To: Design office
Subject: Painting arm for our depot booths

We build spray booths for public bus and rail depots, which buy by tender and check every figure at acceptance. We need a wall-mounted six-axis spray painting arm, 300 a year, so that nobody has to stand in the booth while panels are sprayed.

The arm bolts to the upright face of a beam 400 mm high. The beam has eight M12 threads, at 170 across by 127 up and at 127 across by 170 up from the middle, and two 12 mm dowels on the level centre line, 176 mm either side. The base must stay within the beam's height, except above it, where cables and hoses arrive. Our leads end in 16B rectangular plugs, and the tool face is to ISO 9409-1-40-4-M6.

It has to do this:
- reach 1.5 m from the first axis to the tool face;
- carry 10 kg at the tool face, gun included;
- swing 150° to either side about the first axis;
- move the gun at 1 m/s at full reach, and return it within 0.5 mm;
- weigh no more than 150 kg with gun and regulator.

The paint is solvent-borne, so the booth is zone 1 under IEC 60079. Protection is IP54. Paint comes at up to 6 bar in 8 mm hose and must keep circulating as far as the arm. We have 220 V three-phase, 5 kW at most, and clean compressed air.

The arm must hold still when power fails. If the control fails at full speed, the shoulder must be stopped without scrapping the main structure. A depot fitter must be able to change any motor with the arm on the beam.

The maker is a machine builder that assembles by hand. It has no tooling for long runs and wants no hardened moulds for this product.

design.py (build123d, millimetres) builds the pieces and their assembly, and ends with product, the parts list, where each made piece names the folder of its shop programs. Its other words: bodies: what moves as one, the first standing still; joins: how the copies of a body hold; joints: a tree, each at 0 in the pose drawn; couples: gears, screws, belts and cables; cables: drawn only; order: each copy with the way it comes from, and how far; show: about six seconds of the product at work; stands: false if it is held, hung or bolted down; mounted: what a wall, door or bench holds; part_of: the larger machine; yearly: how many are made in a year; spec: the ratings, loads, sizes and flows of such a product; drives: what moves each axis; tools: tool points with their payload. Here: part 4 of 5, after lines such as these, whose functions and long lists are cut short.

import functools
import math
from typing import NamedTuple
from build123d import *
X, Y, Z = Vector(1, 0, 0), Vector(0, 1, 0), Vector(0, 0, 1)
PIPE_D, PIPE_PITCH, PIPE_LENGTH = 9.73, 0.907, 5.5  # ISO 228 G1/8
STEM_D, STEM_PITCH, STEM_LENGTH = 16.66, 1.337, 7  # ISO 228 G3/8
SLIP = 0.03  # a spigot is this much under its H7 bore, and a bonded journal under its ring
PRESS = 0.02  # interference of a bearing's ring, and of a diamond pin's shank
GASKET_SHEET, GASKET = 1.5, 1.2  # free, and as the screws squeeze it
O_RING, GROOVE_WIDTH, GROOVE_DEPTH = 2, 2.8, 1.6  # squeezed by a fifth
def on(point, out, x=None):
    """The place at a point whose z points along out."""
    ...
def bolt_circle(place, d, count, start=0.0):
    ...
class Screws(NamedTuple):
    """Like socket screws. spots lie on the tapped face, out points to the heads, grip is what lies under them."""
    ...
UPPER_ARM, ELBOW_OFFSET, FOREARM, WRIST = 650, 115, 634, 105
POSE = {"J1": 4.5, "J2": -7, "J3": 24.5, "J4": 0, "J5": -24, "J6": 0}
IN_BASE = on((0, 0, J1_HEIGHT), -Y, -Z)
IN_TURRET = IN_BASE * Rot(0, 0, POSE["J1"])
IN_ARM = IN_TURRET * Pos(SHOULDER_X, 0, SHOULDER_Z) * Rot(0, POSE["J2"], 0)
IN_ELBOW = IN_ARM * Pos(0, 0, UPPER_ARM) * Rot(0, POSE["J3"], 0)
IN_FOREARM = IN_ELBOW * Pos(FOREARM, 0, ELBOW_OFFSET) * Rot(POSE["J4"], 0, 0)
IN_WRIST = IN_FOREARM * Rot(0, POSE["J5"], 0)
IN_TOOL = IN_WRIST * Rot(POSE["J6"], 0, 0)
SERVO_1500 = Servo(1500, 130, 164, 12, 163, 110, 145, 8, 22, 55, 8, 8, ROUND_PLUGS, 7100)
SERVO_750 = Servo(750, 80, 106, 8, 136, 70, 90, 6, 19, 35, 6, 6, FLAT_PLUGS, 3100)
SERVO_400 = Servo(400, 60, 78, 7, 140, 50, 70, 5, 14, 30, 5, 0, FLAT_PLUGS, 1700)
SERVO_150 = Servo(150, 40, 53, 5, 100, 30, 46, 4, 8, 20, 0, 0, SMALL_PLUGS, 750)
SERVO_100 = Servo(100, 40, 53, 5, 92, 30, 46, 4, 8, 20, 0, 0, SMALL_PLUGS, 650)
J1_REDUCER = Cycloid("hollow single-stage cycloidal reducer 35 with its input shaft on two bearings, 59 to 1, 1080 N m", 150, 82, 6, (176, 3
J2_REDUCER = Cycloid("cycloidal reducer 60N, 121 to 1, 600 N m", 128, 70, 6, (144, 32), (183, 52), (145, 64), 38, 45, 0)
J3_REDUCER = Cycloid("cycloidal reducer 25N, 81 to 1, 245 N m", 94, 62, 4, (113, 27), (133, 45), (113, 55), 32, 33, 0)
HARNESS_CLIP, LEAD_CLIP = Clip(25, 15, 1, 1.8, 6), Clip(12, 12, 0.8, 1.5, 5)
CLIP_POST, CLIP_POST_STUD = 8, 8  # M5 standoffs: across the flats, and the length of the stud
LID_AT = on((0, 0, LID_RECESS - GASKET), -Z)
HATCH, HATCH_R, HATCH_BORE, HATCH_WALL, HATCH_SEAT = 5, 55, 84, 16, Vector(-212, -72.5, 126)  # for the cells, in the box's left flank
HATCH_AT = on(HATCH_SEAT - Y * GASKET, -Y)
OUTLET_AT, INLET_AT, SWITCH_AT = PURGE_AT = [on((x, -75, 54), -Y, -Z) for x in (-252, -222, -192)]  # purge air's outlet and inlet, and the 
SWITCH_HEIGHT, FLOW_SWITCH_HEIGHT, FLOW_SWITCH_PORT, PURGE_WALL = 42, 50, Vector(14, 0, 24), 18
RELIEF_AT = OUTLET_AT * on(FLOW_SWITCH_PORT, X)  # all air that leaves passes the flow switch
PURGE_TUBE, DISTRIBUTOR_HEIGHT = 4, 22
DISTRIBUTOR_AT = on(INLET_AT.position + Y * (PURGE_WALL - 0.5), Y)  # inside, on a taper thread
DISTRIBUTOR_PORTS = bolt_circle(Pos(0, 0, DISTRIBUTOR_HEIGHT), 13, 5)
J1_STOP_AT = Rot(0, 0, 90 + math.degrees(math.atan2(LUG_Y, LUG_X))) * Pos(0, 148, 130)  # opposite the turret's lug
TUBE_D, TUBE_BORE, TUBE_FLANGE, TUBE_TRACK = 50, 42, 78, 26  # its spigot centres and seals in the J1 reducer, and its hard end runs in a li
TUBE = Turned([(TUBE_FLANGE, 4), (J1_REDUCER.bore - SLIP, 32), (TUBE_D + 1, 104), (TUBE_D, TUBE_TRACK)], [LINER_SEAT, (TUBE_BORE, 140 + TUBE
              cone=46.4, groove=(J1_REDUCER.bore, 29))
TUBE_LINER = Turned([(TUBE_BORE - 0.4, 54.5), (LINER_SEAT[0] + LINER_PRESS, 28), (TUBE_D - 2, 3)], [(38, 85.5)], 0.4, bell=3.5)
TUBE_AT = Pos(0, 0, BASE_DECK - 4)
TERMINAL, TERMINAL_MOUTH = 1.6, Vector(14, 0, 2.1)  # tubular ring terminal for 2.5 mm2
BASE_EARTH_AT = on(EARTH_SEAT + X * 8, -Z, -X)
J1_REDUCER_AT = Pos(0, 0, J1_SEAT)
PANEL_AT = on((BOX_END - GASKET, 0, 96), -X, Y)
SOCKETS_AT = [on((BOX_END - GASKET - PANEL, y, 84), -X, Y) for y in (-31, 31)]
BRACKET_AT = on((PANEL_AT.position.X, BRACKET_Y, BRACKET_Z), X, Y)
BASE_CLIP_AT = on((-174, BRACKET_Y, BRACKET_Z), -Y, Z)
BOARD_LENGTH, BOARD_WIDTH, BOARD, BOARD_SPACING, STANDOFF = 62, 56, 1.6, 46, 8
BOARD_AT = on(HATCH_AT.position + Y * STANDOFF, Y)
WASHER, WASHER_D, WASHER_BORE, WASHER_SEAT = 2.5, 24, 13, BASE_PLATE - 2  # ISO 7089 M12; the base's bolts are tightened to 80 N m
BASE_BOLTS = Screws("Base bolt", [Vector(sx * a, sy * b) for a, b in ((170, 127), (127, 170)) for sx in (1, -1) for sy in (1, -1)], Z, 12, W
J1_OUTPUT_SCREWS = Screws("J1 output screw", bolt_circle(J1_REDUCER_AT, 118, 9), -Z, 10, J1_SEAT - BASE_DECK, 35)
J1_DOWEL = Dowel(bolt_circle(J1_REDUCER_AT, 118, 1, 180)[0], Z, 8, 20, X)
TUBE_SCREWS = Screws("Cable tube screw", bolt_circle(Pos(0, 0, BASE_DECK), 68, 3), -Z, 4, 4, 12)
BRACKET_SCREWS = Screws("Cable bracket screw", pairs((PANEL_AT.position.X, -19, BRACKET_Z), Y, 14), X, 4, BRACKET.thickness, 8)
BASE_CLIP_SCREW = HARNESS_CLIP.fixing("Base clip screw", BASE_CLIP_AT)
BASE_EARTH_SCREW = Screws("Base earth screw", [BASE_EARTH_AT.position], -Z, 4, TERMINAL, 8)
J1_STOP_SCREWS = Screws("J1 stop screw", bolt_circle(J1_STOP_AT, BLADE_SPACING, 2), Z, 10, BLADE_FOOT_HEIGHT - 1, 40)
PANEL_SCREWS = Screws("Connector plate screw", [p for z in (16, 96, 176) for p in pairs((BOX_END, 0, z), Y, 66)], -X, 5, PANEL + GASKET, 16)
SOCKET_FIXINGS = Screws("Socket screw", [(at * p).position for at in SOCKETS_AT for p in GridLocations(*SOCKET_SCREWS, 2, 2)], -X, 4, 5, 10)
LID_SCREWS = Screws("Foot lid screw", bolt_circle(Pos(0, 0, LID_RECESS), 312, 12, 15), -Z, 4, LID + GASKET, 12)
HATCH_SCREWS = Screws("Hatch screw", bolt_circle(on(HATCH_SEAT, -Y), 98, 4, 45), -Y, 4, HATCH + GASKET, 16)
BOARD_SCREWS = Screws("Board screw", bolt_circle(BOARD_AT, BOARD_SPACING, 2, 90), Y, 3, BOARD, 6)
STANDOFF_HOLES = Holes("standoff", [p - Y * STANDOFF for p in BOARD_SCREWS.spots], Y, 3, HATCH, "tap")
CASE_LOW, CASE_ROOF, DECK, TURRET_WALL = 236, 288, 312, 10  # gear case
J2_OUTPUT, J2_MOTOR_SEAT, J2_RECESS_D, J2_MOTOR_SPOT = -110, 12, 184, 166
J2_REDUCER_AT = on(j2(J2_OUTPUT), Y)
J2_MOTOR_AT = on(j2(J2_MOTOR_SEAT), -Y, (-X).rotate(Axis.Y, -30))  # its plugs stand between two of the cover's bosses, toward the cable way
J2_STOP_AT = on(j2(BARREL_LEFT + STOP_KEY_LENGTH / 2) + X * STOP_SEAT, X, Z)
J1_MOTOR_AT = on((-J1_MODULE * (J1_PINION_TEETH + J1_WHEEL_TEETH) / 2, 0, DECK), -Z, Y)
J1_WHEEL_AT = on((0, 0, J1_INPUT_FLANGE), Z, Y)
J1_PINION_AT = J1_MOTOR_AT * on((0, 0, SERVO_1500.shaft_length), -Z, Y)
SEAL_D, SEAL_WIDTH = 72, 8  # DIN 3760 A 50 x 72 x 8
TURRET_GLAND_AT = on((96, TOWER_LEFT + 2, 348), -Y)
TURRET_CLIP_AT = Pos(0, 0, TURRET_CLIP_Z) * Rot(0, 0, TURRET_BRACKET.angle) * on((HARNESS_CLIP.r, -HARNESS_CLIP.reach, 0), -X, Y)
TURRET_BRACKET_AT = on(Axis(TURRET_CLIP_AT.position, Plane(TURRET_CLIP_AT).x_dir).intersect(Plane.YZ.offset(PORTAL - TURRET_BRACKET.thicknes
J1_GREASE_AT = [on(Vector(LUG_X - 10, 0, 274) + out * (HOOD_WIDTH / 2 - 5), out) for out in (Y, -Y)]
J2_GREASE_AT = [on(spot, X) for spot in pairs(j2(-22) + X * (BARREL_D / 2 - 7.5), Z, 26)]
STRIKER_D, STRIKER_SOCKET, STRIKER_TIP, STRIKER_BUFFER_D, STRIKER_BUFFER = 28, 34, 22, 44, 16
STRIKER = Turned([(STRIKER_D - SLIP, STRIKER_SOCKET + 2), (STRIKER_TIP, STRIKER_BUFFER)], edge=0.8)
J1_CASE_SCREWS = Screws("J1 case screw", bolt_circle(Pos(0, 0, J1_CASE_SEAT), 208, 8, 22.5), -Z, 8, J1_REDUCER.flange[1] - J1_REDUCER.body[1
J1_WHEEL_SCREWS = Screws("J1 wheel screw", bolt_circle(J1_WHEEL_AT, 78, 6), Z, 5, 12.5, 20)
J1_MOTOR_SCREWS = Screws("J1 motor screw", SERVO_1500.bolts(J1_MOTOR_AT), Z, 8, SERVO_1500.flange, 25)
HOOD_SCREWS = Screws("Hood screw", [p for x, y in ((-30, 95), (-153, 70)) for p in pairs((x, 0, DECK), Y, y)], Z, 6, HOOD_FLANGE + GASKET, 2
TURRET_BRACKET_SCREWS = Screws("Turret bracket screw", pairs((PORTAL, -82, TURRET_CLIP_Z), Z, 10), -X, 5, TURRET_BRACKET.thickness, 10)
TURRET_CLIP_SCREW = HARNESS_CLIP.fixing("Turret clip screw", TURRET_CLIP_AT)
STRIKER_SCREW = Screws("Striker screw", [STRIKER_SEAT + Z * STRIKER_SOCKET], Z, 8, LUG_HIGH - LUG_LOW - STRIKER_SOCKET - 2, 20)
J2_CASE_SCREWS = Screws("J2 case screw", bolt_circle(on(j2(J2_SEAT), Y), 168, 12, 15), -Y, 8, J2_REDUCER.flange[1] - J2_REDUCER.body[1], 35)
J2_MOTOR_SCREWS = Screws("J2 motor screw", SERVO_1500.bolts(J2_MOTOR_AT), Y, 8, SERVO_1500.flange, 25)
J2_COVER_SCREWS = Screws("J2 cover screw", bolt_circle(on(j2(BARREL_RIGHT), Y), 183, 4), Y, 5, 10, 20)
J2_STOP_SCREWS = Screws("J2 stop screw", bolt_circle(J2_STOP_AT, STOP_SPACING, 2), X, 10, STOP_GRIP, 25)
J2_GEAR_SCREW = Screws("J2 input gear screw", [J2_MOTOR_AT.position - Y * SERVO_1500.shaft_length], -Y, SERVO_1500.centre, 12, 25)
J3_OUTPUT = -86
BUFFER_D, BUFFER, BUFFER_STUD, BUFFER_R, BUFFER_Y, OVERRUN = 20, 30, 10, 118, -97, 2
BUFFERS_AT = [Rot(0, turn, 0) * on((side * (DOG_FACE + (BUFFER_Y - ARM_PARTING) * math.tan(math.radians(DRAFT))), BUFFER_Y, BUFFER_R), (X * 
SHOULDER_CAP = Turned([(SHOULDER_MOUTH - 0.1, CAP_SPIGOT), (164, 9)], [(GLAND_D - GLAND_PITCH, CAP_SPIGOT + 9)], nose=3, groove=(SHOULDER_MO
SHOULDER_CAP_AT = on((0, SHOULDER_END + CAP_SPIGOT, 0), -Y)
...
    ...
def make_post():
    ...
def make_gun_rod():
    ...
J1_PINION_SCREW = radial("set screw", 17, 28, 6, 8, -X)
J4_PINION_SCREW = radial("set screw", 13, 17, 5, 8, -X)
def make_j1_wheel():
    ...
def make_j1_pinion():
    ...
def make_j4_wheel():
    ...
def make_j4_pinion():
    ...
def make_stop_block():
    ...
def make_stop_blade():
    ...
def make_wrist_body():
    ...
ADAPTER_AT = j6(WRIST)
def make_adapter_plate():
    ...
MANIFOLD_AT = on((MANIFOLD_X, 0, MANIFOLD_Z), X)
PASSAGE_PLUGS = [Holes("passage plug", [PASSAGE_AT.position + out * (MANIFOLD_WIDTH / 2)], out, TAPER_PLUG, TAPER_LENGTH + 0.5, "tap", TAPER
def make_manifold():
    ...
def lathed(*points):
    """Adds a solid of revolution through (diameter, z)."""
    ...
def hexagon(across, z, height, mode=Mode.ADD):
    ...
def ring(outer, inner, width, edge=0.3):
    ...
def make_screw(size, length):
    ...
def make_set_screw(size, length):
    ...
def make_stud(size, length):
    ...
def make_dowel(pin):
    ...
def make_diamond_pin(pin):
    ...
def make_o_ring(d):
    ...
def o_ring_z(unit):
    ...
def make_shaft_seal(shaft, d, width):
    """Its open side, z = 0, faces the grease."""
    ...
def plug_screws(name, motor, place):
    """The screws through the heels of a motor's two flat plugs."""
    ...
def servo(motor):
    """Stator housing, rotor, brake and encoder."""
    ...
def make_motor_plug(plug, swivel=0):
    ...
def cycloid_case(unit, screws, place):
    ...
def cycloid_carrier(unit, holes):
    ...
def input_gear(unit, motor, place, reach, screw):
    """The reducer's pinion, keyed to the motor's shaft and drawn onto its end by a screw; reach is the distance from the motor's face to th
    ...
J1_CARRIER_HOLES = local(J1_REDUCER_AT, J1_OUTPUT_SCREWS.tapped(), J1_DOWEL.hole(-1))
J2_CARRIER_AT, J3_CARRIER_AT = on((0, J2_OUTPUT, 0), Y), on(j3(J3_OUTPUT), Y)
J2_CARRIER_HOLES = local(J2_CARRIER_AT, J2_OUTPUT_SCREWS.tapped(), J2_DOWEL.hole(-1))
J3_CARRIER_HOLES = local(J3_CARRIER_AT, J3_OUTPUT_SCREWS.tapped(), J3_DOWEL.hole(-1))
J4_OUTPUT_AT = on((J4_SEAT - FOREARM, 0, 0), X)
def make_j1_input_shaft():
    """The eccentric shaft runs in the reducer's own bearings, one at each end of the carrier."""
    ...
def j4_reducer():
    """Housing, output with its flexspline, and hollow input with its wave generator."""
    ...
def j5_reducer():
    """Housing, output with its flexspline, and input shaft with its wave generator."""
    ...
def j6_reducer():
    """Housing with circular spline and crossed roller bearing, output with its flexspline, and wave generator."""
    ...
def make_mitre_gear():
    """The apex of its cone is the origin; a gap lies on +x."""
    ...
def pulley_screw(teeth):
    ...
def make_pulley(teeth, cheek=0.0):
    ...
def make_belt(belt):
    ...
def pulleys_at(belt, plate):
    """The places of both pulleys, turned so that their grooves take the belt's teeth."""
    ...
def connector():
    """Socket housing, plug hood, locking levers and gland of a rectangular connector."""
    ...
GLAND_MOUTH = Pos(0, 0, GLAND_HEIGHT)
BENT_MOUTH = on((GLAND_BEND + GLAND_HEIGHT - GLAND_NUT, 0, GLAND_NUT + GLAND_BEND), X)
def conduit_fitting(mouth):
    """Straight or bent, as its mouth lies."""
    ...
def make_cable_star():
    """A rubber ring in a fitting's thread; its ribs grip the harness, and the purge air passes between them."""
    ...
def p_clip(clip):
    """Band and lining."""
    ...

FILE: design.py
def make_buffer():
    with BuildPart() as buffer:
        lathed((0, -BUFFER_STUD), (5, -BUFFER_STUD), (6, 0.5 - BUFFER_STUD), (6, 0), (BUFFER_D, 0), (BUFFER_D, BUFFER - 1), (BUFFER_D - 2, BUFFER), (0, BUFFER))
    return buffer.part


def make_taper_plug():
    with BuildPart() as plug:
        lathed((0, -TAPER_LENGTH), (TAPER_PLUG - 1.2, -TAPER_LENGTH), (TAPER_PLUG, 0.6 - TAPER_LENGTH), (TAPER_PLUG, 0), (0, 0))
        hexagon(4, -4, 4, Mode.SUBTRACT)
    return plug.part


def make_grease_plug():
    with BuildPart() as plug:
        lathed((0, -8), (9, -8), (10, -7.5), (10, 0), (14, 0), (14, 3), (0, 3))
        hexagon(5, -2, 5, Mode.SUBTRACT)
    return plug.part


def make_standoff(size, across, length, stud):
    with BuildPart() as standoff:
        hexagon(across, 0, length)
        drum((0, 0, 0), -Z, size, stud)
        drum((0, 0, length), -Z, size, 2 * size, mode=Mode.SUBTRACT)
    return standoff.part


def make_terminal():
    """A bare ring terminal; its wire leaves along x."""
    with BuildPart() as terminal:
        with BuildSketch():
            Circle(4)
            Rectangle(7, 4, align=(Align.MIN, Align.CENTER))
            Circle(2.15, mode=Mode.SUBTRACT)
        extrude(amount=TERMINAL)
        drum(TERMINAL_MOUTH, -X, 4.2, 8)
        drum(TERMINAL_MOUTH, -X, 2.6, 7, mode=Mode.SUBTRACT)
    return terminal.part


HOSE, FITTING, ELBOW_REACH = 8, 20, 13


def make_hose_fitting():
    with BuildPart() as fitting:
        lathed((0, -PIPE_LENGTH), (PIPE_D - 1, -PIPE_LENGTH), (PIPE_D, 0.5 - PIPE_LENGTH), (PIPE_D, 0), (13, 0), (13, FITTING - 3), (10, FITTING - 3), (10, FITTING - 1), (13, FITTING - 1), (13, FITTING), (0, FITTING))
        hexagon(14, 0, 6)
        Hole(2.5)
        drum((0, 0, FITTING), -Z, HOSE + 0.1, 14, mode=Mode.SUBTRACT)
    return fitting.part


def make_hose_elbow():
    with BuildPart() as fitting:
        lathed((0, -PIPE_LENGTH), (PIPE_D - 1, -PIPE_LENGTH), (PIPE_D, 0.5 - PIPE_LENGTH), (PIPE_D, 0), (12, 0), (12, ELBOW_REACH + 8), (0, ELBOW_REACH + 8))
        hexagon(13, 0, 5)
        drum((-7, 0, ELBOW_REACH), X, 14, FITTING + 7)
        drum((0, 0, ELBOW_REACH + 3), -Z, 5, 30, mode=Mode.SUBTRACT)
        drum((FITTING, 0, ELBOW_REACH), -X, HOSE + 0.1, FITTING, mode=Mode.SUBTRACT)
    return fitting.part


def make_distributor():
    """It shares the purge air evenly between five tubes, through a restrictor in each port."""
    with BuildPart() as distributor:
        lathed((0, -PIPE_LENGTH - 2), (PIPE_D - 1, -PIPE_LENGTH - 2), (PIPE_D, -PIPE_LENGTH - 1.5), (PIPE_D, 0), (13, 0), (13, 6), (22, 6), (22, DISTRIBUTOR_HEIGHT), (0, DISTRIBUTOR_HEIGHT))
        hexagon(14, 0, 6)
        drum((0, 0, -PIPE_LENGTH - 2), Z, PASSAGE, 16, mode=Mode.SUBTRACT)
        drum((0, 0, 7.5), Z, 16, 2, mode=Mode.SUBTRACT)
        for spot in DISTRIBUTOR_PORTS:
            drum(spot, -Z, PURGE_TUBE + 0.1, 10, mode=Mode.SUBTRACT)
            drum(spot, -Z, 0.8, 14, mode=Mode.SUBTRACT)
    return distributor.part


FLOW_SWITCH_THREAD = pipe_port(FLOW_SWITCH_PORT, X)


def make_flow_switch():
    top = FLOW_SWITCH_HEIGHT
    with BuildPart() as switch:
        lathed((0, -PIPE_LENGTH), (PIPE_D - 1, -PIPE_LENGTH), (PIPE_D, 0.5 - PIPE_LENGTH), (PIPE_D, 0), (13, 0), (13, 8), (22, 8), (22, top - 10), (10, top - 6), (8, top), (0, top))
        hexagon(14, 0, 8)
        drum(FLOW_SWITCH_PORT, -X, 16, 8)
        drum((0, 0, -PIPE_LENGTH), Z, 7, FLOW_SWITCH_PORT.Z + 12, mode=Mode.SUBTRACT)
        drum(FLOW_SWITCH_PORT, -X, 6, FLOW_SWITCH_PORT.X, mode=Mode.SUBTRACT)
        drill(FLOW_SWITCH_THREAD)
    return switch.part


def make_pressure_switch():
    with BuildPart() as switch:
        lathed((0, -PIPE_LENGTH), (PIPE_D - 1, -PIPE_LENGTH), (PIPE_D, 0.5 - PIPE_LENGTH), (PIPE_D, 0), (13, 0), (13, 8), (26, 8), (26, SWITCH_HEIGHT - 10), (10, SWITCH_HEIGHT - 6), (8, SWITCH_HEIGHT), (0, SWITCH_HEIGHT))
        hexagon(14, 0, 8)
        drum((0, 0, -PIPE_LENGTH), Z, 3, 16, mode=Mode.SUBTRACT)
    return switch.part


def make_relief_valve():
    with BuildPart() as valve:
        lathed((0, -PIPE_LENGTH), (PIPE_D - 1, -PIPE_LENGTH), (PIPE_D, 0.5 - PIPE_LENGTH), (PIPE_D, 0), (13, 0), (13, 8), (20, 8), (20, 28), (17, 30), (0, 30))
        hexagon(14, 0, 8)
        drum((0, 0, -PIPE_LENGTH), Z, 7, 18, mode=Mode.SUBTRACT)
        drum((0, -10, 20), Y, 7, 20, mode=Mode.SUBTRACT)
    return valve.part


def make_silencer():
    with BuildPart() as silencer:
        lathed((0, -PIPE_LENGTH), (PIPE_D - 1, -PIPE_LENGTH), (PIPE_D, 0.5 - PIPE_LENGTH), (PIPE_D, 0), (11, 0), (11, 4), (8, 16), (0, 16))
        hexagon(13, 0, 4)
        drum((0, 0, -PIPE_LENGTH), Z, PASSAGE, 18, mode=Mode.SUBTRACT)
    return silencer.part


def make_lock_nut():
    """ISO 4032 M8."""
    with BuildPart() as nut:
        hexagon(13, 0, LOCK_NUT)
        with BuildPart(mode=Mode.INTERSECT):
            lathed((8, 0), (13, 0), (15.1, 0.8), (15.1, LOCK_NUT - 0.8), (13, LOCK_NUT), (8, LOCK_NUT))
    return nut.part


REGULATOR_PORTS = [pipe_port((0, 0, REGULATOR_TOP), Z), pipe_port(REGULATOR_OUTLET, X)]


def make_regulator():
    with BuildPart() as regulator:
        lathed((0, -STEM_LENGTH), (STEM_D, -STEM_LENGTH), (STEM_D, 0), (20, 0), (20, 42), (32, 44), (32, 64), (60, 68), (74, 74), (74, 88), (78, 88), (78, 93), (76, 93), (76, 95), (78, 95), (78, 103), (56, 103),
               (50, 114), (24, REGULATOR_TOP), (0, REGULATOR_TOP))
        hexagon(21, 0, 8)
        drum(REGULATOR_OUTLET, -X, 18, 10)
        for spot in bolt_circle(Pos(0, 0, 103), 67, 6, 30):  # screws round the diaphragm
            drum(spot, Z, 9, 7)
        drum((0, 0, -STEM_LENGTH), Z, PASSAGE, REGULATOR_OUTLET.Z + 10, mode=Mode.SUBTRACT)
        drum(REGULATOR_OUTLET, -X, PASSAGE, REGULATOR_OUTLET.X, mode=Mode.SUBTRACT)
        drill(*REGULATOR_PORTS)
    return regulator.part


VALVE_PORTS = [pipe_port((VALVE_WIDTH / 2, 0, 22), X), *[pipe_port((x, -VALVE_DEPTH / 2, z), -Y) for x, z in ((-8, 30), (11, 22))]]  # outlet, inlet, exhaust
VALVE_HOLES = [VALVE_SCREWS.tapped().within(VALVE_AT), *VALVE_PORTS]
VALVE_CAP_THREAD = POST_STUD._replace(spots=[Z * (VALVE_HEIGHT + VALVE_CAP)], out=Z, depth=VALVE_CAP)


def trigger_valve():
    """Body and end cap of the valve that passes air to the gun's piston, and vents it on the spot when the line is let down."""
    with BuildPart() as body:
        with BuildSketch():
            RectangleRounded(VALVE_WIDTH, VALVE_DEPTH, 2)
        extrude(amount=VALVE_HEIGHT)
        drum((-8, 0, 16), Z, 10, 20, mode=Mode.SUBTRACT)
        for port in VALVE_PORTS:
            drum(port.spots[0], -port.out, PASSAGE, 32 if port.out.X else 20, mode=Mode.SUBTRACT)
        drill(*VALVE_HOLES)
    with BuildPart() as cap:
        with BuildSketch(Plane.XY.offset(VALVE_HEIGHT)):
            RectangleRounded(VALVE_WIDTH - 4, VALVE_DEPTH - 4, 5)
        extrude(amount=VALVE_CAP)
        drill(VALVE_CAP_THREAD)
    return body.part, cap.part


GUN_SCREW = radial("set screw", GUN_R, 0, 6, GUN_R - ROD_D / 2 + 1)
GUN_EARTH_THREAD = GUN_EARTH_SCREW.tapped().within(GUN_AT)
GUN_PORTS = bolt_circle(Pos(0, 0, GUN_BACK - 10), 2 * GUN_PORT_R, 3)


def make_spray_gun():
    with BuildPart() as gun:
        lathed((0, GUN_BACK), (2 * GUN_R - 6, GUN_BACK), (2 * GUN_R - 2, GUN_BACK + 3), (2 * GUN_R - 2, -18), (2 * GUN_R, -16), (2 * GUN_R, 20), (2 * GUN_R - 6, 22), (2 * GUN_R - 6, 26), (2 * GUN_R, 26),
               (2 * GUN_R, 40), (2 * GUN_R - 8, GUN_TIP - 9), (6, GUN_TIP - 8), (4, GUN_TIP - 5), (0, GUN_TIP - 5))
        for y in (-10, 10):  # horns of the air cap
            drum((0, y, GUN_TIP - 12), Z, 10, 12, 10)
        for spot in GUN_PORTS:
            drum(spot, Z, 12, 11)
            drum(spot, Z, HOSE + 0.1, 9, mode=Mode.SUBTRACT)
        drum((0, -30, 0), Y, ROD_D, 60, mode=Mode.SUBTRACT)
        drum((0, 0, GUN_TIP), -Z, 1.3, 20, mode=Mode.SUBTRACT)
        drum(GUN_EARTH_AT.position, X, 10, 4)
        drill(GUN_SCREW, GUN_EARTH_THREAD)
    return gun.part


TIE_AT = HOLDER_AT * Pos(0, 0, 88) * Rot(0, 0, 140)
TIE_REACH, TIE_R = 33, 13


def make_cable_tie(r, other_r, centres):
    with BuildPart() as tie:
        with BuildSketch():
            add(oval(r + 1.3, other_r + 1.3, centres))
            with Locations((-r - 1, 0)):
                Rectangle(6, 7, align=(Align.MAX, Align.CENTER))
            add(oval(r, other_r, centres), mode=Mode.SUBTRACT)
        extrude(amount=5)
    return tie.part


def make_neck_tie():
    """It is drawn tight round the forearm's corners and the hoses, and has its head behind."""
    _, left, right, half, r = FOREARM_ROWS[4]
    corners = [(Vector(y, z), r) for y, z in ((right - r, r - half), (right - r, half - r), (left + r, half - r))] + [(NECK_TIE_HOSES, NECK_TIE_R)]
    with BuildPart() as tie:
        with BuildSketch():
            with Locations((right - r, -half)):
                Rectangle(7, 6, align=(Align.CENTER, Align.MAX))
            for strap, mode in ((1.4, Mode.ADD), (0.1, Mode.SUBTRACT)):
                for (a, a_r), (b, b_r) in zip(corners, corners[1:] + corners[:1]):
                    add(Plane(a, b - a, Z) * oval(a_r + strap, b_r + strap, (b - a).length), mode=mode)
        extrude(amount=5)
    return tie.part


# ---- Where the small pieces sit
PAINT, BLACK, STEEL, GOLD = "#6e1717 paint", "black paint", "steel", "#cdb77a anodised aluminium"
LINKS = {"base": IN_BASE, "turret": IN_TURRET, "upper arm": IN_ARM, "elbow": IN_ELBOW, "forearm": IN_FOREARM, "wrist": IN_WRIST, "flange": IN_TOOL}
MOTORS = {"J1": (SERVO_1500, "turret", J1_MOTOR_AT), "J2": (SERVO_1500, "turret", J2_MOTOR_AT), "J3": (SERVO_750, "elbow", J3_MOTOR_AT),
          "J4": (SERVO_400, "elbow", J4_MOTOR_AT), "J5": (SERVO_150, "forearm", J5_MOTOR_AT), "J6": (SERVO_100, "forearm", J6_MOTOR_AT)}
MOTOR_PARTS = ("stator", "rotor", "brake", "encoder")
J5_PULLEYS, J6_PULLEYS = pulleys_at(J5_BELT, J5_PLATE_AT), pulleys_at(J6_BELT, J6_PLATE_AT)
PULLEYS = dict(zip(("J5 motor pulley", "J5 pulley", "J6 motor pulley", "J6 pulley"), zip(J5_BELT[1:] + J6_BELT[1:], J5_PULLEYS + J6_PULLEYS)))
BELT_AT = Pos(0, 0, PULLEY_GAP + (PULLEY_WIDTH - BELT_WIDTH) / 2)
CROSS_TURN = X.get_signed_angle(Plane(J6_PULLEYS[1]).x_dir, -Y) + POSE["J5"]  # the cross shaft stands as its pulley does
MITRES_AT = [on((0, 0, 0), -Y) * Rot(0, 0, CROSS_TURN), j6(0) * Rot(0, 0, 180 + 180 / MITRE_TEETH - CROSS_TURN)]
WAVE_AT = MITRES_AT[1] * Pos(0, 0, WAVE_X)
SMALL_BEARINGS_AT = [TRUNNION_AT, TRUNNION_AT * Pos(0, 0, SMALL_WIDTH + BEARING_SPACER.length), CARTRIDGE_AT, CARTRIDGE_AT * Pos(0, 0, SMALL_WIDTH + CARTRIDGE_LIP)]
SUPPORT_AT = on((0, FORK_LEFT, 0), Y)
GLANDS_AT = [IN_TURRET * TURRET_GLAND_AT, IN_ARM * SHOULDER_GLAND_AT, IN_ARM * ARM_GLAND_AT, IN_ELBOW * ELBOW_GLAND_AT]
GREASE_AT = [IN_TURRET * at for at in J1_GREASE_AT + J2_GREASE_AT] + [IN_ELBOW * at for at in J3_GREASE_AT + J4_GREASE_AT] + [IN_WRIST * WRIST_GREASE_AT]
FITTINGS_AT = [IN_ELBOW * on(spot, -X) for spot in MANIFOLD_PORTS.spots] + [IN_TOOL * VALVE_AT * on(VALVE_PORTS[1].spots[0], VALVE_PORTS[1].out)]
ELBOWS_AT = [IN_ELBOW * REGULATOR_AT * Pos(0, 0, REGULATOR_TOP) * Rot(0, 0, -90), IN_ELBOW * REGULATOR_AT * on(REGULATOR_OUTLET, X, -Z),
             IN_TOOL * VALVE_AT * on(VALVE_PORTS[0].spots[0], X, Z)]
SILENCER_AT = IN_TOOL * VALVE_AT * on(VALVE_PORTS[2].spots[0], VALVE_PORTS[2].out)
TERMINALS_AT = {"base": BASE_EARTH_AT, "upper arm": ARM_EARTH_AT, "elbow": ELBOW_EARTH_AT, "flange": GUN_AT * GUN_EARTH_AT}
SWIVELS = {"J1": (-20, 0), "J2": (90, 30)}  # the tails of the round plugs are turned toward their leads
PLUG_SCREWS = {axis: plug_screws(f"{axis} plug screw", motor, place) for axis, (motor, _, place) in MOTORS.items() if motor.plugs[0].screw}
TUBE_LINERS_AT, SLEEVE_LINERS_AT = ([at * on(Z * (end + way * (liner.outside[-1][1] - liner.length)), Z * way) for end, way in ((0, -1), (shape.length, 1))]
                                    for at, shape, liner in ((TUBE_AT, TUBE, TUBE_LINER), (SLEEVE_AT, SLEEVE, SLEEVE_LINER)))
HARNESS_CLIPS_AT, LEAD_CLIPS_AT = [IN_BASE * BASE_CLIP_AT, IN_TURRET * TURRET_CLIP_AT], [IN_ELBOW * ELBOW_CLIP_AT, IN_FOREARM * FOREARM_CLIP_AT]
# O-rings: link, place and outside diameter. One in a groove has the size of the bore round it; one in a widened mouth that of the spigot in it
IN_MOUTH = Pos(0, 0, -GROOVE_WIDTH / 2)

O_RINGS = {
    **{name: (link, at * Pos(0, 0, o_ring_z(unit)), unit.spigot[0]) for name, link, at, unit in (
        ("J1", "turret", J1_REDUCER_AT, J1_REDUCER), ("J2", "turret", J2_REDUCER_AT, J2_REDUCER), ("J3", "elbow", J3_REDUCER_AT, J3_REDUCER))},
    **{name: (link, at * Pos(0, 0, shape.groove[1]), shape.groove[0]) for name, link, at, shape in (
        ("Tube", "base", TUBE_AT, TUBE), ("Shoulder cap", "upper arm", SHOULDER_CAP_AT, SHOULDER_CAP), ("Elbow cap", "upper arm", ELBOW_CAP_AT, ELBOW_CAP),
        ("Trunnion", "wrist", TRUNNION_AT, TRUNNION))},
    **{name: (link, mouth * IN_MOUTH, d + 2 * O_RING) for name, link, mouth, d in (
        ("J4", "elbow", J4_REDUCER_AT, J4_BODY_D), ("Sleeve", "forearm", j6(COLLAR_X + COLLAR_WEB), SLEEVE_PILOT), ("Root", "forearm", on((ROOT, 0, 0), -X), COLLAR_SPIGOT), ("J6", "wrist", J6_REDUCER_AT, J6_PILOT))},
    "Collar": ("forearm", j6(COLLAR_X + GROOVE_DEPTH / 2), COLLAR_RING_D),
}


def set_screw_at(holes, shaft_r, length):
    """A set screw in a radial hole, with its point on the shaft."""
    return on(Z * holes.spots[0].Z + holes.out * (shaft_r + length), holes.out)


def fitted(link, screws):
    return [link * on(seat, screws.out) * make_screw(screws.size, screws.length) for seat in screws.seats()]


def o_ring(name):
    link, place, d = O_RINGS[name]
    return LINKS[link] * place * make_o_ring(d)


def motor_part(axis, part):
    motor, link, place = MOTORS[axis]
    if part == "rotor" and not motor.key:  # its flat faces the pulley's screw
        place = PULLEYS[f"{axis} motor pulley"][1] * Pos(0, 0, -PULLEY_GAP)
    return LINKS[link] * place * servo(motor)[MOTOR_PARTS.index(part)]


def plugged(axis, signal):
    motor, link, place = MOTORS[axis]
    return LINKS[link] * place * motor.socket(signal) * make_motor_plug(motor.plugs[signal], SWIVELS.get(axis, (0, 0))[signal])


if __name__ == "__main__":
    socket, plug, levers, plug_gland = connector()
    j4_housing, j4_output, j4_input = j4_reducer()
    j5_housing, j5_output, j5_input = j5_reducer()
    j6_housing, j6_output, j6_input = j6_reducer()
    valve_body, valve_cap = trigger_valve()
    side_gasket, motor_plate, pillar, mitre_gear = make_side_gasket(), make_motor_plate(), make_pillar(), make_mitre_gear()
    assembly = Compound(children=[
        IN_BASE * make_base(),  # Base-1
        IN_BASE * J1_STOP_AT * make_stop_blade(),  # Stop blade-1
        IN_BASE * TUBE_AT * make_cable_tube(),  # Cable tube-1
        *[IN_BASE * at * make_tube_liner() for at in TUBE_LINERS_AT],  # Tube liner
        *[IN_BASE * Pos(spot + Z * WASHER_SEAT) * ring(WASHER_D, WASHER_BORE, WASHER, 0) for spot in BASE_BOLTS.spots],  # Base washer
        IN_BASE * LID_AT * Pos(0, 0, -GASKET) * make_lid_gasket(),  # Foot gasket-1
        IN_BASE * LID_AT * make_foot_lid(),  # Foot lid-1
        IN_BASE * HATCH_AT * Pos(0, 0, -GASKET) * make_hatch_gasket(),  # Hatch gasket-1
        IN_BASE * HATCH_AT * make_battery_hatch(),  # Battery hatch-1
        IN_BASE * INLET_AT * make_hose_elbow(),  # Purge inlet-1
        IN_BASE * DISTRIBUTOR_AT * make_distributor(),  # Purge distributor-1
        IN_BASE * SWITCH_AT * make_pressure_switch(),  # Pressure switch-1
        IN_BASE * OUTLET_AT * make_flow_switch(),  # Flow switch-1
        IN_BASE * RELIEF_AT * make_relief_valve(),  # Relief valve-1
        *[LINKS[link] * at * make_terminal() for link, at in TERMINALS_AT.items()],  # Earth terminal
        IN_BASE * BRACKET_AT * make_cable_bracket(),  # Cable bracket-1
        IN_TURRET * TURRET_BRACKET_AT * make_turret_bracket(),  # Turret bracket-1
        *[at * p_clip(HARNESS_CLIP)[0] for at in HARNESS_CLIPS_AT],  # Harness clip
        *[at * p_clip(HARNESS_CLIP)[1] for at in HARNESS_CLIPS_AT],  # Harness clip lining
        IN_ELBOW * ELBOW_POST_AT * make_standoff(LEAD_CLIP.screw, CLIP_POST, ELBOW_POST, CLIP_POST_STUD),  # Elbow standoff-1
        IN_FOREARM * FOREARM_POST_AT * make_standoff(LEAD_CLIP.screw, CLIP_POST, FOREARM_POST, CLIP_POST_STUD),  # Forearm standoff-1
        *[at * p_clip(LEAD_CLIP)[0] for at in LEAD_CLIPS_AT],  # Lead clip
        *[at * p_clip(LEAD_CLIP)[1] for at in LEAD_CLIPS_AT],  # Lead clip lining
        IN_BASE * on(PANEL_AT.position + X * GASKET, -X, Y) * make_panel_gasket(),  # Connector gasket-1
        IN_BASE * PANEL_AT * make_connector_plate(),  # Connector plate-1
        IN_BASE * BOARD_AT * make_battery_board(),  # Battery board-1
        *[IN_BASE * on(spot, Y) * make_standoff(BOARD_SCREWS.size, 5.5, STANDOFF, HATCH - 0.5) for spot in STANDOFF_HOLES.spots],  # Standoff
        *[IN_BASE * at * socket for at in SOCKETS_AT],  # Socket
        *[IN_BASE * at * plug for at in SOCKETS_AT],  # Plug
        *[IN_BASE * at * levers for at in SOCKETS_AT],  # Plug levers
        *[IN_BASE * at * plug_gland for at in SOCKETS_AT],  # Plug gland
        IN_BASE * J1_DOWEL.place * make_diamond_pin(J1_DOWEL),  # J1 dowel-1
        IN_BASE * J1_REDUCER_AT * cycloid_carrier(J1_REDUCER, J1_CARRIER_HOLES),  # J1 carrier-1
        IN_TURRET * J1_REDUCER_AT * cycloid_case(J1_REDUCER, J1_CASE_SCREWS, J1_REDUCER_AT),  # J1 case-1
        IN_TURRET * J1_REDUCER_AT * make_j1_input_shaft(),  # J1 input shaft-1
        IN_TURRET * J1_WHEEL_AT * make_j1_wheel(),  # J1 wheel-1
        IN_TURRET * J1_PINION_AT * make_j1_pinion(),  # J1 pinion-1
        IN_TURRET * J1_PINION_AT * set_screw_at(J1_PINION_SCREW, SERVO_1500.shaft / 2, 6) * make_set_screw(6, 6),  # J1 pinion screw-1
        IN_TURRET * make_turret(),  # Turret-1
        IN_TURRET * Pos(0, 0, CASE_ROOF) * make_shaft_seal(TUBE_D, SEAL_D, SEAL_WIDTH),  # Shaft seal-1
        IN_TURRET * STRIKER_AT * make_striker(),  # Striker-1
        IN_TURRET * STRIKER_AT * Pos(0, 0, STRIKER.length - STRIKER_BUFFER) * ring(STRIKER_BUFFER_D, STRIKER_TIP - 0.6, STRIKER_BUFFER),  # Striker sleeve-1
        IN_TURRET * Pos(0, 0, DECK) * make_hood_gasket(),  # Hood gasket-1
        IN_TURRET * HOOD_SEAL_AT * make_hood_seal(),  # Hood seal-1
        IN_TURRET * HOOD_AT * make_hood(),  # Hood-1
        IN_TURRET * J2_STOP_AT * make_stop_block(),  # Stop block-1
        IN_TURRET * J2_COVER_AT * Pos(0, 0, -GASKET) * make_j2_gasket(),  # J2 gasket-1
        IN_TURRET * J2_COVER_AT * make_j2_cover(),  # J2 cover-1
        IN_TURRET * J2_REDUCER_AT * cycloid_case(J2_REDUCER, J2_CASE_SCREWS, J2_REDUCER_AT),  # J2 case-1
        IN_TURRET * J2_MOTOR_AT * input_gear(J2_REDUCER, SERVO_1500, J2_MOTOR_AT, J2_MOTOR_SEAT - J2_OUTPUT, J2_GEAR_SCREW),  # J2 input gear-1
        IN_ARM * J2_CARRIER_AT * cycloid_carrier(J2_REDUCER, J2_CARRIER_HOLES),  # J2 carrier-1
        IN_ARM * J2_DOWEL.place * make_diamond_pin(J2_DOWEL),  # J2 dowel-1
        IN_ARM * make_upper_arm(),  # Upper arm-1
        *[IN_ARM * at * make_buffer() for at in BUFFERS_AT],  # J2 buffer
        IN_ARM * SHOULDER_CAP_AT * make_shoulder_cap(),  # Shoulder cap-1
        IN_ARM * ELBOW_CAP_AT * make_elbow_cap(),  # Elbow cap-1
        IN_ARM * HOLDER_AT * make_hose_holder(),  # Hose holder-1
        IN_ARM * HOLDER_AT * Pos(0, 0, 25) * make_stud(10, 40),  # Holder stud-1
        IN_ARM * TIE_AT * make_cable_tie(HOLDER.outside[0][0] / 2, TIE_R, TIE_REACH),  # Cable tie-1
        IN_ARM * J3_DOWEL.place * make_diamond_pin(J3_DOWEL),  # J3 dowel-1
        IN_ARM * J3_CARRIER_AT * cycloid_carrier(J3_REDUCER, J3_CARRIER_HOLES),  # J3 carrier-1
        IN_ELBOW * J3_REDUCER_AT * cycloid_case(J3_REDUCER, J3_CASE_SCREWS, J3_REDUCER_AT),  # J3 case-1
        IN_ELBOW * J3_MOTOR_AT * input_gear(J3_REDUCER, SERVO_750, J3_MOTOR_AT, J3_MOTOR_SEAT - J3_OUTPUT, J3_GEAR_SCREW),  # J3 input gear-1
        IN_ELBOW * make_elbow(),  # Elbow-1
        IN_ELBOW * J3_COVER_AT * Pos(0, 0, -GASKET) * make_j3_gasket(),  # J3 gasket-1
        IN_ELBOW * J3_COVER_AT * make_j3_cover(),  # J3 cover-1
        IN_ELBOW * REAR_COVER_AT * Pos(0, 0, -GASKET) * make_rear_gasket(),  # Rear gasket-1
        IN_ELBOW * REAR_COVER_AT * make_rear_cover(),  # Rear cover-1
        IN_ELBOW * J4_SEAL_AT * make_shaft_seal(SLEEVE_D, J4_SEAL_D, J4_SEAL_WIDTH),  # J4 seal-1
        IN_ELBOW * J4_REDUCER_AT * j4_housing,  # J4 housing-1
        IN_ELBOW * J4_REDUCER_AT * j4_input,  # J4 wave generator-1
        IN_ELBOW * NOSE_RING_AT * make_nose_ring(),  # Nose ring-1
        IN_ELBOW * NOSE_BEARING_AT * ring(NOSE_BEARING_D, NOSE_BEARING_RING + 0.4, NOSE_BEARING_WIDTH),  # Nose bearing outer-1
        IN_FOREARM * Pos(-FOREARM, 0, -ELBOW_OFFSET) * NOSE_BEARING_AT * ring(NOSE_BEARING_RING, NOSE_BEARING_BORE, NOSE_BEARING_WIDTH),  # Nose bearing inner-1
        IN_ELBOW * J4_WHEEL_AT * make_j4_wheel(),  # J4 wheel-1
        IN_ELBOW * J4_PINION_AT * make_j4_pinion(),  # J4 pinion-1
        IN_ELBOW * J4_PINION_AT * set_screw_at(J4_PINION_SCREW, SERVO_400.shaft / 2, 6) * make_set_screw(5, 6),  # J4 pinion screw-1
        *[IN_ELBOW * on(spot, X) * pillar for spot in MANIFOLD_SCREWS.spots],  # Pillar
        IN_ELBOW * MANIFOLD_AT * make_manifold(),  # Manifold-1
        *[IN_ELBOW * on(holes.spots[0], holes.out) * make_taper_plug() for holes in PASSAGE_PLUGS],  # Passage plug
        IN_ELBOW * REGULATOR_AT * make_regulator(),  # Paint regulator-1
        IN_FOREARM * J4_OUTPUT_AT * j4_output,  # J4 flexspline-1
        IN_FOREARM * COLLAR_AT * make_collar(),  # Collar-1
        IN_FOREARM * SLEEVE_AT * make_sleeve(),  # Cable sleeve-1
        *[IN_FOREARM * at * make_sleeve_liner() for at in SLEEVE_LINERS_AT],  # Sleeve liner
        IN_FOREARM * ROOT_DOWEL.place * make_diamond_pin(ROOT_DOWEL),  # Forearm dowel-1
        IN_FOREARM * make_forearm(),  # Forearm-1
        IN_FOREARM * j6(NECK_TIE_X) * make_neck_tie(),  # Neck tie-1
        *[IN_FOREARM * at * side_gasket for at in (LEFT_COVER_AT * Pos(0, 0, -GASKET), RIGHT_COVER_AT * Pos(0, 0, -GASKET))],  # Side gasket
        IN_FOREARM * LEFT_COVER_AT * make_left_cover(),  # Left cover-1
        IN_FOREARM * RIGHT_COVER_AT * make_right_cover(),  # Right cover-1
        *[IN_FOREARM * at * motor_plate for at in (J5_PLATE_AT, J6_PLATE_AT)],  # Motor plate
        IN_FOREARM * J5_PULLEYS[0] * make_pulley(J5_BELT[1], PULLEY_CHEEK),  # J5 motor pulley-1
        IN_FOREARM * J5_PULLEYS[1] * make_pulley(J5_BELT[2]),  # J5 pulley-1
        IN_FOREARM * J6_PULLEYS[0] * make_pulley(J6_BELT[1], PULLEY_CHEEK),  # J6 motor pulley-1
        IN_FOREARM * J6_PULLEYS[1] * make_pulley(J6_BELT[2]),  # J6 pulley-1
        *[IN_FOREARM * at * set_screw_at(pulley_screw(teeth), FLAT_R, 10) * make_set_screw(4, 10) for teeth, at in PULLEYS.values()],  # Pulley screw
        IN_FOREARM * J5_PLATE_AT * BELT_AT * make_belt(J5_BELT),  # J5 belt-1
        IN_FOREARM * J6_PLATE_AT * BELT_AT * make_belt(J6_BELT),  # J6 belt-1
        IN_FOREARM * J5_REDUCER_AT * j5_housing,  # J5 housing-1
        IN_FOREARM * J5_PULLEYS[1] * Pos(0, 0, -PULLEY_GAP) * j5_input,  # J5 wave generator-1
        IN_FOREARM * SUPPORT_AT * ring(SUPPORT_D, SUPPORT_RING + 0.4, SUPPORT_WIDTH),  # Support bearing outer-1
        IN_WRIST * SUPPORT_AT * ring(SUPPORT_RING, SUPPORT_BORE, SUPPORT_WIDTH),  # Support bearing inner-1
        IN_WRIST * J5_REDUCER_AT * j5_output,  # J5 flexspline-1
        IN_WRIST * make_wrist_body(),  # Wrist body-1
        IN_WRIST * TRUNNION_AT * make_trunnion(),  # Trunnion-1
        IN_WRIST * TRUNNION_AT * Pos(0, 0, SMALL_WIDTH) * make_bearing_spacer(),  # Bearing spacer-1
        *[IN_WRIST * at * ring(SMALL_D, SMALL_RING + 0.6, SMALL_WIDTH) for at in SMALL_BEARINGS_AT],  # Shaft bearing outer
        *[IN_WRIST * at * ring(SMALL_RING + 0.2, WRIST_SHAFT, SMALL_WIDTH, 0) for at in SMALL_BEARINGS_AT],  # Shaft bearing inner
        IN_WRIST * MITRES_AT[0] * Pos(0, 0, SHAFT_START) * make_cross_shaft(),  # Cross shaft-1
        IN_WRIST * MITRES_AT[1] * Pos(0, 0, SHAFT_START) * make_j6_shaft(),  # J6 shaft-1
        IN_WRIST * CARTRIDGE_AT * Pos(0, 0, SMALL_WIDTH) * ring(WRIST_SHAFT + 2, WRIST_SHAFT + 0.1, CARTRIDGE_LIP, 0),  # Shaft spacer-1
        *[IN_WRIST * at * mitre_gear for at in MITRES_AT],  # Mitre gear
        *[IN_WRIST * at * set_screw_at(MITRE_SCREW, FLAT_R, 4) * make_set_screw(3, 4) for at in MITRES_AT],  # Mitre gear screw
        IN_WRIST * CARTRIDGE_AT * make_cartridge(),  # Bearing cartridge-1
        IN_WRIST * J6_REDUCER_AT * j6_housing,  # J6 housing-1
        IN_WRIST * WAVE_AT * j6_input,  # J6 wave generator-1
        IN_WRIST * WAVE_AT * set_screw_at(WAVE_SCREW, FLAT_R, 5) * make_set_screw(3, 5),  # Wave generator screw-1
        IN_TOOL * J6_REDUCER_AT * j6_output,  # J6 flexspline-1
        IN_TOOL * FLANGE_DOWEL.place * make_diamond_pin(FLANGE_DOWEL),  # Flange dowel-1
        IN_TOOL * TOOL_FLANGE_AT * make_tool_flange(),  # Tool flange-1
        IN_TOOL * TOOL_DOWEL.place * make_dowel(TOOL_DOWEL),  # Tool dowel-1
        IN_TOOL * ADAPTER_AT * make_adapter_plate(),  # Adapter plate-1
        IN_TOOL * VALVE_AT * valve_body,  # Trigger valve-1
        IN_TOOL * VALVE_AT * valve_cap,  # Valve cap-1
        IN_TOOL * POST_AT * Pos(0, 0, 14) * make_stud(8, 30),  # Post stud-1
        IN_TOOL * LOCK_NUT_AT * make_lock_nut(),  # Post nut-1
        IN_TOOL * POST_AT * make_post(),  # Gun post-1
        IN_TOOL * GUN_ROD_AT * make_gun_rod(),  # Gun rod-1
        IN_TOOL * GUN_AT * make_spray_gun(),  # Spray gun-1
        IN_TOOL * POST_AT * Pos(0, 0, ROD_Z + ROD_D / 2 + 8) * make_set_screw(6, 8),  # Rod screw-1
        IN_TOOL * GUN_AT * set_screw_at(GUN_SCREW, ROD_D / 2, 12) * make_set_screw(6, 12),  # Gun screw-1
        *[at * conduit_fitting(GLAND_MOUTH) for at in GLANDS_AT[:2]],  # Cable gland
        *[at * conduit_fitting(BENT_MOUTH) for at in GLANDS_AT[2:]],  # Conduit elbow
        *[at * make_cable_star() for at in GLANDS_AT[:2]],  # Gland star
        *[at * make_cable_star() for at in GLANDS_AT[2:]],  # Elbow star
        *[at * make_grease_plug() for at in GREASE_AT],  # Grease plug
        *[at * make_hose_fitting() for at in FITTINGS_AT],  # Hose fitting
        *[at * make_hose_elbow() for at in ELBOWS_AT[:2]],  # Hose elbow
        ELBOWS_AT[2] * make_hose_elbow(),  # Valve elbow-1
        SILENCER_AT * make_silencer(),  # Silencer-1
        motor_part("J1", "stator"),  # J1 stator-1
        motor_part("J1", "rotor"),  # J1 rotor-1
        motor_part("J1", "brake"),  # J1 brake-1
        motor_part("J1", "encoder"),  # J1 encoder-1
        motor_part("J2", "stator"),  # J2 stator-1
        motor_part("J2", "rotor"),  # J2 rotor-1
        motor_part("J2", "brake"),  # J2 brake-1
        motor_part("J2", "encoder"),  # J2 encoder-1
        motor_part("J3", "stator"),  # J3 stator-1
        motor_part("J3", "rotor"),  # J3 rotor-1
        motor_part("J3", "brake"),  # J3 brake-1
        motor_part("J3", "encoder"),  # J3 encoder-1
        motor_part("J4", "stator"),  # J4 stator-1
        motor_part("J4", "rotor"),  # J4 rotor-1
        motor_part("J4", "brake"),  # J4 brake-1
        motor_part("J4", "encoder"),  # J4 encoder-1
        motor_part("J5", "stator"),  # J5 stator-1
        motor_part("J5", "rotor"),  # J5 rotor-1
        motor_part("J5", "brake"),  # J5 brake-1
        motor_part("J5", "encoder"),  # J5 encoder-1
        motor_part("J6", "stator"),  # J6 stator-1
        motor_part("J6", "rotor"),  # J6 rotor-1
        motor_part("J6", "brake"),  # J6 brake-1
        motor_part("J6", "encoder"),  # J6 encoder-1
        plugged("J1", False),  # J1 plug-1
        plugged("J1", True),  # J1 encoder plug-1
        plugged("J2", False),  # J2 plug-1
        plugged("J2", True),  # J2 encoder plug-1
        plugged("J3", False),  # J3 plug-1
        plugged("J3", True),  # J3 encoder plug-1
        plugged("J4", False),  # J4 plug-1
        plugged("J4", True),  # J4 encoder plug-1
        plugged("J5", False),  # J5 plug-1
        plugged("J5", True),  # J5 encoder plug-1
        plugged("J6", False),  # J6 plug-1
        plugged("J6", True),  # J6 encoder plug-1
        o_ring("Tube"),  # Tube O-ring-1
        o_ring("J1"),  # J1 O-ring-1
        o_ring("J2"),  # J2 O-ring-1
        o_ring("Shoulder cap"),  # Shoulder cap O-ring-1
        o_ring("Elbow cap"),  # Elbow cap O-ring-1
        o_ring("J3"),  # J3 O-ring-1
        o_ring("J4"),  # J4 O-ring-1
        o_ring("Collar"),  # Collar O-ring-1
        o_ring("Sleeve"),  # Sleeve O-ring-1
        o_ring("Root"),  # Root O-ring-1
        o_ring("Trunnion"),  # Trunnion O-ring-1
        o_ring("J6"),  # J6 O-ring-1
        *fitted(IN_BASE, BASE_BOLTS),  # Base bolt
        *fitted(IN_BASE, J1_OUTPUT_SCREWS),  # J1 output screw
        *fitted(IN_BASE, TUBE_SCREWS),  # Cable tube screw
        *fitted(IN_BASE, BRACKET_SCREWS),  # Cable bracket screw
        *fitted(IN_BASE, BASE_CLIP_SCREW),  # Base clip screw
        *fitted(IN_BASE, BASE_EARTH_SCREW),  # Base earth screw

        *fitted(IN_BASE, J1_STOP_SCREWS),  # J1 stop screw
        *fitted(IN_BASE, PANEL_SCREWS),  # Connector plate screw
        *fitted(IN_BASE, SOCKET_FIXINGS),  # Socket screw
        *fitted(IN_BASE, BOARD_SCREWS),  # Board screw
        *fitted(IN_BASE, LID_SCREWS),  # Foot lid screw
        *fitted(IN_BASE, HATCH_SCREWS),  # Hatch screw
        *fitted(IN_TURRET, J1_CASE_SCREWS),  # J1 case screw
        *fitted(IN_TURRET, J1_MOTOR_SCREWS),  # J1 motor screw
        *fitted(IN_TURRET, HOOD_SCREWS),  # Hood screw
        *fitted(IN_TURRET, TURRET_BRACKET_SCREWS),  # Turret bracket screw
        *fitted(IN_TURRET, TURRET_CLIP_SCREW),  # Turret clip screw
        *fitted(IN_TURRET, STRIKER_SCREW),  # Striker screw
        *fitted(IN_TURRET, J2_CASE_SCREWS),  # J2 case screw
        *fitted(IN_TURRET, J2_MOTOR_SCREWS),  # J2 motor screw
        *fitted(IN_TURRET, J2_COVER_SCREWS),  # J2 cover screw
        *fitted(IN_TURRET, J2_STOP_SCREWS),  # J2 stop screw
        *fitted(IN_ARM, J2_OUTPUT_SCREWS),  # J2 output screw
        *fitted(IN_ARM, J3_OUTPUT_SCREWS),  # J3 output screw
        *fitted(IN_ARM, ARM_EARTH_SCREW),  # Arm earth screw
        *fitted(IN_ARM, SHOULDER_CAP_SCREWS),  # Shoulder cap screw
        *fitted(IN_ARM, ELBOW_CAP_SCREWS),  # Elbow cap screw
        *fitted(IN_ELBOW, J3_CASE_SCREWS),  # J3 case screw
        *fitted(IN_ELBOW, J3_MOTOR_SCREWS),  # J3 motor screw
        *fitted(IN_ELBOW, J3_COVER_SCREWS),  # J3 cover screw
        *fitted(IN_ELBOW, J4_MOTOR_SCREWS),  # J4 motor screw
        *fitted(IN_ELBOW, J4_CASE_SCREWS),  # J4 case screw
        *fitted(IN_ELBOW, REAR_SCREWS),  # Elbow cover screw
        *fitted(IN_ELBOW, MANIFOLD_SCREWS),  # Manifold screw
        *fitted(IN_ELBOW, NOSE_SCREWS),  # Nose ring screw
        *fitted(IN_ELBOW, ELBOW_EARTH_SCREW),  # Elbow earth screw
        *fitted(IN_ELBOW, ELBOW_CLIP_SCREW),  # Elbow clip screw
        *fitted(IN_ELBOW, PLUG_SCREWS["J3"]),  # J3 plug screw
        *fitted(IN_ELBOW, PLUG_SCREWS["J4"]),  # J4 plug screw
        *fitted(IN_FOREARM, J4_OUTPUT_SCREWS),  # J4 output screw
        *fitted(IN_FOREARM, SLEEVE_SCREWS),  # Sleeve screw
        *[screw for pair in ROOT_PAIRS for screw in fitted(IN_FOREARM, pair)],  # Forearm screw
        *fitted(IN_FOREARM, FOREARM_CLIP_SCREW),  # Forearm clip screw
        *fitted(IN_FOREARM, PLUG_SCREWS["J5"]),  # J5 plug screw
        *fitted(IN_FOREARM, PLUG_SCREWS["J6"]),  # J6 plug screw
        *fitted(IN_FOREARM, J5_CASE_SCREWS),  # J5 case screw
        *fitted(IN_FOREARM, J5_PLATE_SCREWS),  # J5 plate screw
        *fitted(IN_FOREARM, J6_PLATE_SCREWS),  # J6 plate screw
        *fitted(IN_FOREARM, J5_MOTOR_SCREWS),  # J5 motor screw
        *fitted(IN_FOREARM, J6_MOTOR_SCREWS),  # J6 motor screw
        *fitted(IN_FOREARM, LEFT_COVER_SCREWS),  # Left cover screw
        *fitted(IN_FOREARM, RIGHT_COVER_SCREWS),  # Right cover screw
        *fitted(IN_WRIST, J5_OUTPUT_SCREWS),  # J5 output screw
        *fitted(IN_WRIST, TRUNNION_SCREWS),  # Trunnion screw
        *fitted(IN_WRIST, CARTRIDGE_SCREWS),  # Cartridge screw
        *fitted(IN_WRIST, J6_CASE_SCREWS),  # J6 case screw
        *fitted(IN_TOOL, FLANGE_SCREWS),  # Tool flange screw
        *fitted(IN_TOOL, ADAPTER_SCREWS),  # Adapter screw
        *fitted(IN_TOOL, VALVE_SCREWS),  # Valve screw
        *fitted(IN_TOOL, GUN_EARTH_SCREW),  # Gun earth screw
        *fitted(IN_TURRET, J1_WHEEL_SCREWS),  # J1 wheel screw
        *fitted(IN_TURRET, J2_GEAR_SCREW),  # J2 input gear screw
        *fitted(IN_ELBOW, J3_GEAR_SCREW),  # J3 input gear screw
        *fitted(IN_ELBOW, J4_WHEEL_SCREWS),  # J4 wheel screw
    ])


# ---- The product
def named(name, count):
    return [f"{name}-{k + 1}" for k in range(count)]


def copies(*items):
    """The names of all copies of groups of screws, and of single pieces."""
    return [name for item in items for name in (named(item.name, len(item.spots)) if isinstance(item, Screws) else [item if item[-1].isdigit() and "-" in item[-3:] else f"{item}-1"])]


def point(link, p=(0, 0, 0)):
    return [round(v, 3) for v in (link * Pos(p)).position]


def way(link, v):
    return [round(c, 6) for c in (link * Pos(v)).position - link.position]


def made(name, material, finish=None):
    return {name: {"folder": name.lower().replace(" ", "_"), "material": material, "finish": finish or material}}


def bought(what, finish=STEEL, material=STEEL, **parts):
    """The parts of one bought unit, each with its grams and its tapped holes."""
    return {name.replace("_", " "): {"bought": what, "finish": finish, "material": material, "grams": grams, **({"threads": [t for holes in tapped for t in holes.threads()]} if tapped else {})}
            for name, (grams, *tapped) in parts.items()}


def male(d, pitch, length):
    return {"male": True, "d": d, "pitch": pitch, "from": [0, 0, 0], "to": [0, 0, -length]}


SCREWS = {
    "base": [BASE_BOLTS, J1_OUTPUT_SCREWS, TUBE_SCREWS, BRACKET_SCREWS, BASE_CLIP_SCREW, BASE_EARTH_SCREW, J1_STOP_SCREWS, PANEL_SCREWS, SOCKET_FIXINGS, BOARD_SCREWS, LID_SCREWS, HATCH_SCREWS],
    "turret": [J1_CASE_SCREWS, J1_MOTOR_SCREWS, HOOD_SCREWS, TURRET_BRACKET_SCREWS, TURRET_CLIP_SCREW, STRIKER_SCREW, J2_CASE_SCREWS, J2_MOTOR_SCREWS, J2_COVER_SCREWS, J2_STOP_SCREWS],
    "upper arm": [J2_OUTPUT_SCREWS, J3_OUTPUT_SCREWS, ARM_EARTH_SCREW, SHOULDER_CAP_SCREWS, ELBOW_CAP_SCREWS],
    "elbow": [J3_CASE_SCREWS, J3_MOTOR_SCREWS, J3_COVER_SCREWS, J4_MOTOR_SCREWS, J4_CASE_SCREWS, REAR_SCREWS, MANIFOLD_SCREWS, NOSE_SCREWS, ELBOW_EARTH_SCREW,
              ELBOW_CLIP_SCREW, PLUG_SCREWS["J3"], PLUG_SCREWS["J4"]],
    "forearm": [J4_OUTPUT_SCREWS, SLEEVE_SCREWS, ROOT_SCREWS, J5_CASE_SCREWS, J5_PLATE_SCREWS, J6_PLATE_SCREWS, J5_MOTOR_SCREWS, J6_MOTOR_SCREWS, LEFT_COVER_SCREWS, RIGHT_COVER_SCREWS,
                FOREARM_CLIP_SCREW, PLUG_SCREWS["J5"], PLUG_SCREWS["J6"]],
    "wrist": [J5_OUTPUT_SCREWS, TRUNNION_SCREWS, CARTRIDGE_SCREWS, J6_CASE_SCREWS],
    "flange": [FLANGE_SCREWS, ADAPTER_SCREWS, VALVE_SCREWS, GUN_EARTH_SCREW],
    "J1 input": [J1_WHEEL_SCREWS],
    "J2 motor": [J2_GEAR_SCREW],
    "J3 motor": [J3_GEAR_SCREW],
    "J4 input": [J4_WHEEL_SCREWS],
}
# Screws are of class 12.9 and go in with threadlocker, which also seals those that reach into grease or purged air; pipe threads take thread sealant.
# The flanges of the motors and of the J5 unit sit on liquid gasket, and the castings come from the foundry aged to T6; neither is listed
CAST, BAR, GEAR_STEEL, SHAFT_STEEL, RUBBER = "aluminium A356", "aluminium 6061-T6", "case-hardening steel 16MnCr5", "steel C45", "rubber NBR"
SHEET, WETTED = "aluminium 5052-H32", "stainless steel 316"
PIECES = {}
for names, material, finish in [
    (["Base", "Turret", "Upper arm", "Elbow", "Forearm", "Hood", "J2 cover", "J3 cover", "Rear cover", "Left cover", "Right cover"], CAST, PAINT),
    (["Shoulder cap", "Elbow cap", "Nose ring", "Collar", "Wrist body"], BAR, PAINT),
    (["Bearing spacer", "Bearing cartridge", "Pillar"], BAR, None),
    (["Connector plate", "Motor plate", "Foot lid"], SHEET, None),
    (["Battery hatch"], SHEET, PAINT),
    (["Adapter plate", "Manifold"], BAR, GOLD),
    (["Cable bracket", "Turret bracket"], "mild steel S235", "zinc steel"),
    (["Stop blade"], "mild steel S235", "blackened steel"),
    (["J1 wheel", "J1 pinion", "J4 wheel", "J4 pinion"], GEAR_STEEL, None),
    (["Trunnion", "Cross shaft", "J6 shaft", "Cable tube", "Cable sleeve"], SHAFT_STEEL, None),
    (["Stop block"], SHAFT_STEEL, "blackened steel"),
    (["Striker"], "alloy steel 42CrMo4", "blackened steel"),
    (["Tool flange", "Gun post", "Gun rod"], "stainless steel 303", None),
    (["Hose holder", "Tube liner", "Sleeve liner"], "acetal (POM)", "black plastic"),
    (["Foot gasket", "Hatch gasket", "Connector gasket", "Hood gasket", "J2 gasket", "J3 gasket", "Rear gasket", "Side gasket"], RUBBER, "black rubber"),
    (["Hood seal"], "foam", "black rubber"),
    (["Battery board"], "FR4", "green plastic"),
]:
    for name in names:
        PIECES |= made(name, material, finish)
for group in sum(SCREWS.values(), []):
    PIECES[group.name] = {"bought": f"ISO4762 M{group.size}x{group.length}", "finish": "blackened steel"}
PIECES[BASE_BOLTS.name]["hosted"] = True
for name, size in {"J1 pinion screw": "6x6", "J4 pinion screw": "5x6", "Pulley screw": "4x10", "Mitre gear screw": "3x4", "Wave generator screw": "3x5", "Rod screw": "6x8", "Gun screw": "6x12"}.items():
    PIECES[name] = {"bought": f"ISO4026 M{size}"}
for name, pin in {"J1 dowel": J1_DOWEL, "J2 dowel": J2_DOWEL, "J3 dowel": J3_DOWEL, "Forearm dowel": ROOT_DOWEL, "Flange dowel": FLANGE_DOWEL, "Tool dowel": TOOL_DOWEL}.items():
    if pin.radial:
        PIECES |= bought(f"shouldered diamond locating pin {pin.d} x {pin.length}, hardened and ground, shank {pin.d + PRESS:g}, head {pin.d - SLIP:g}", **{name: [round(0.005 * pin.d**2 * pin.length, 1)]})
    else:
        PIECES[name] = {"bought": f"ISO2338 {pin.d}x{pin.length}"}
for seat, (_, _, d) in O_RINGS.items():
    PIECES[f"{seat} O-ring"] = {"bought": f"ORING {d - 2 * O_RING}x{O_RING}"}
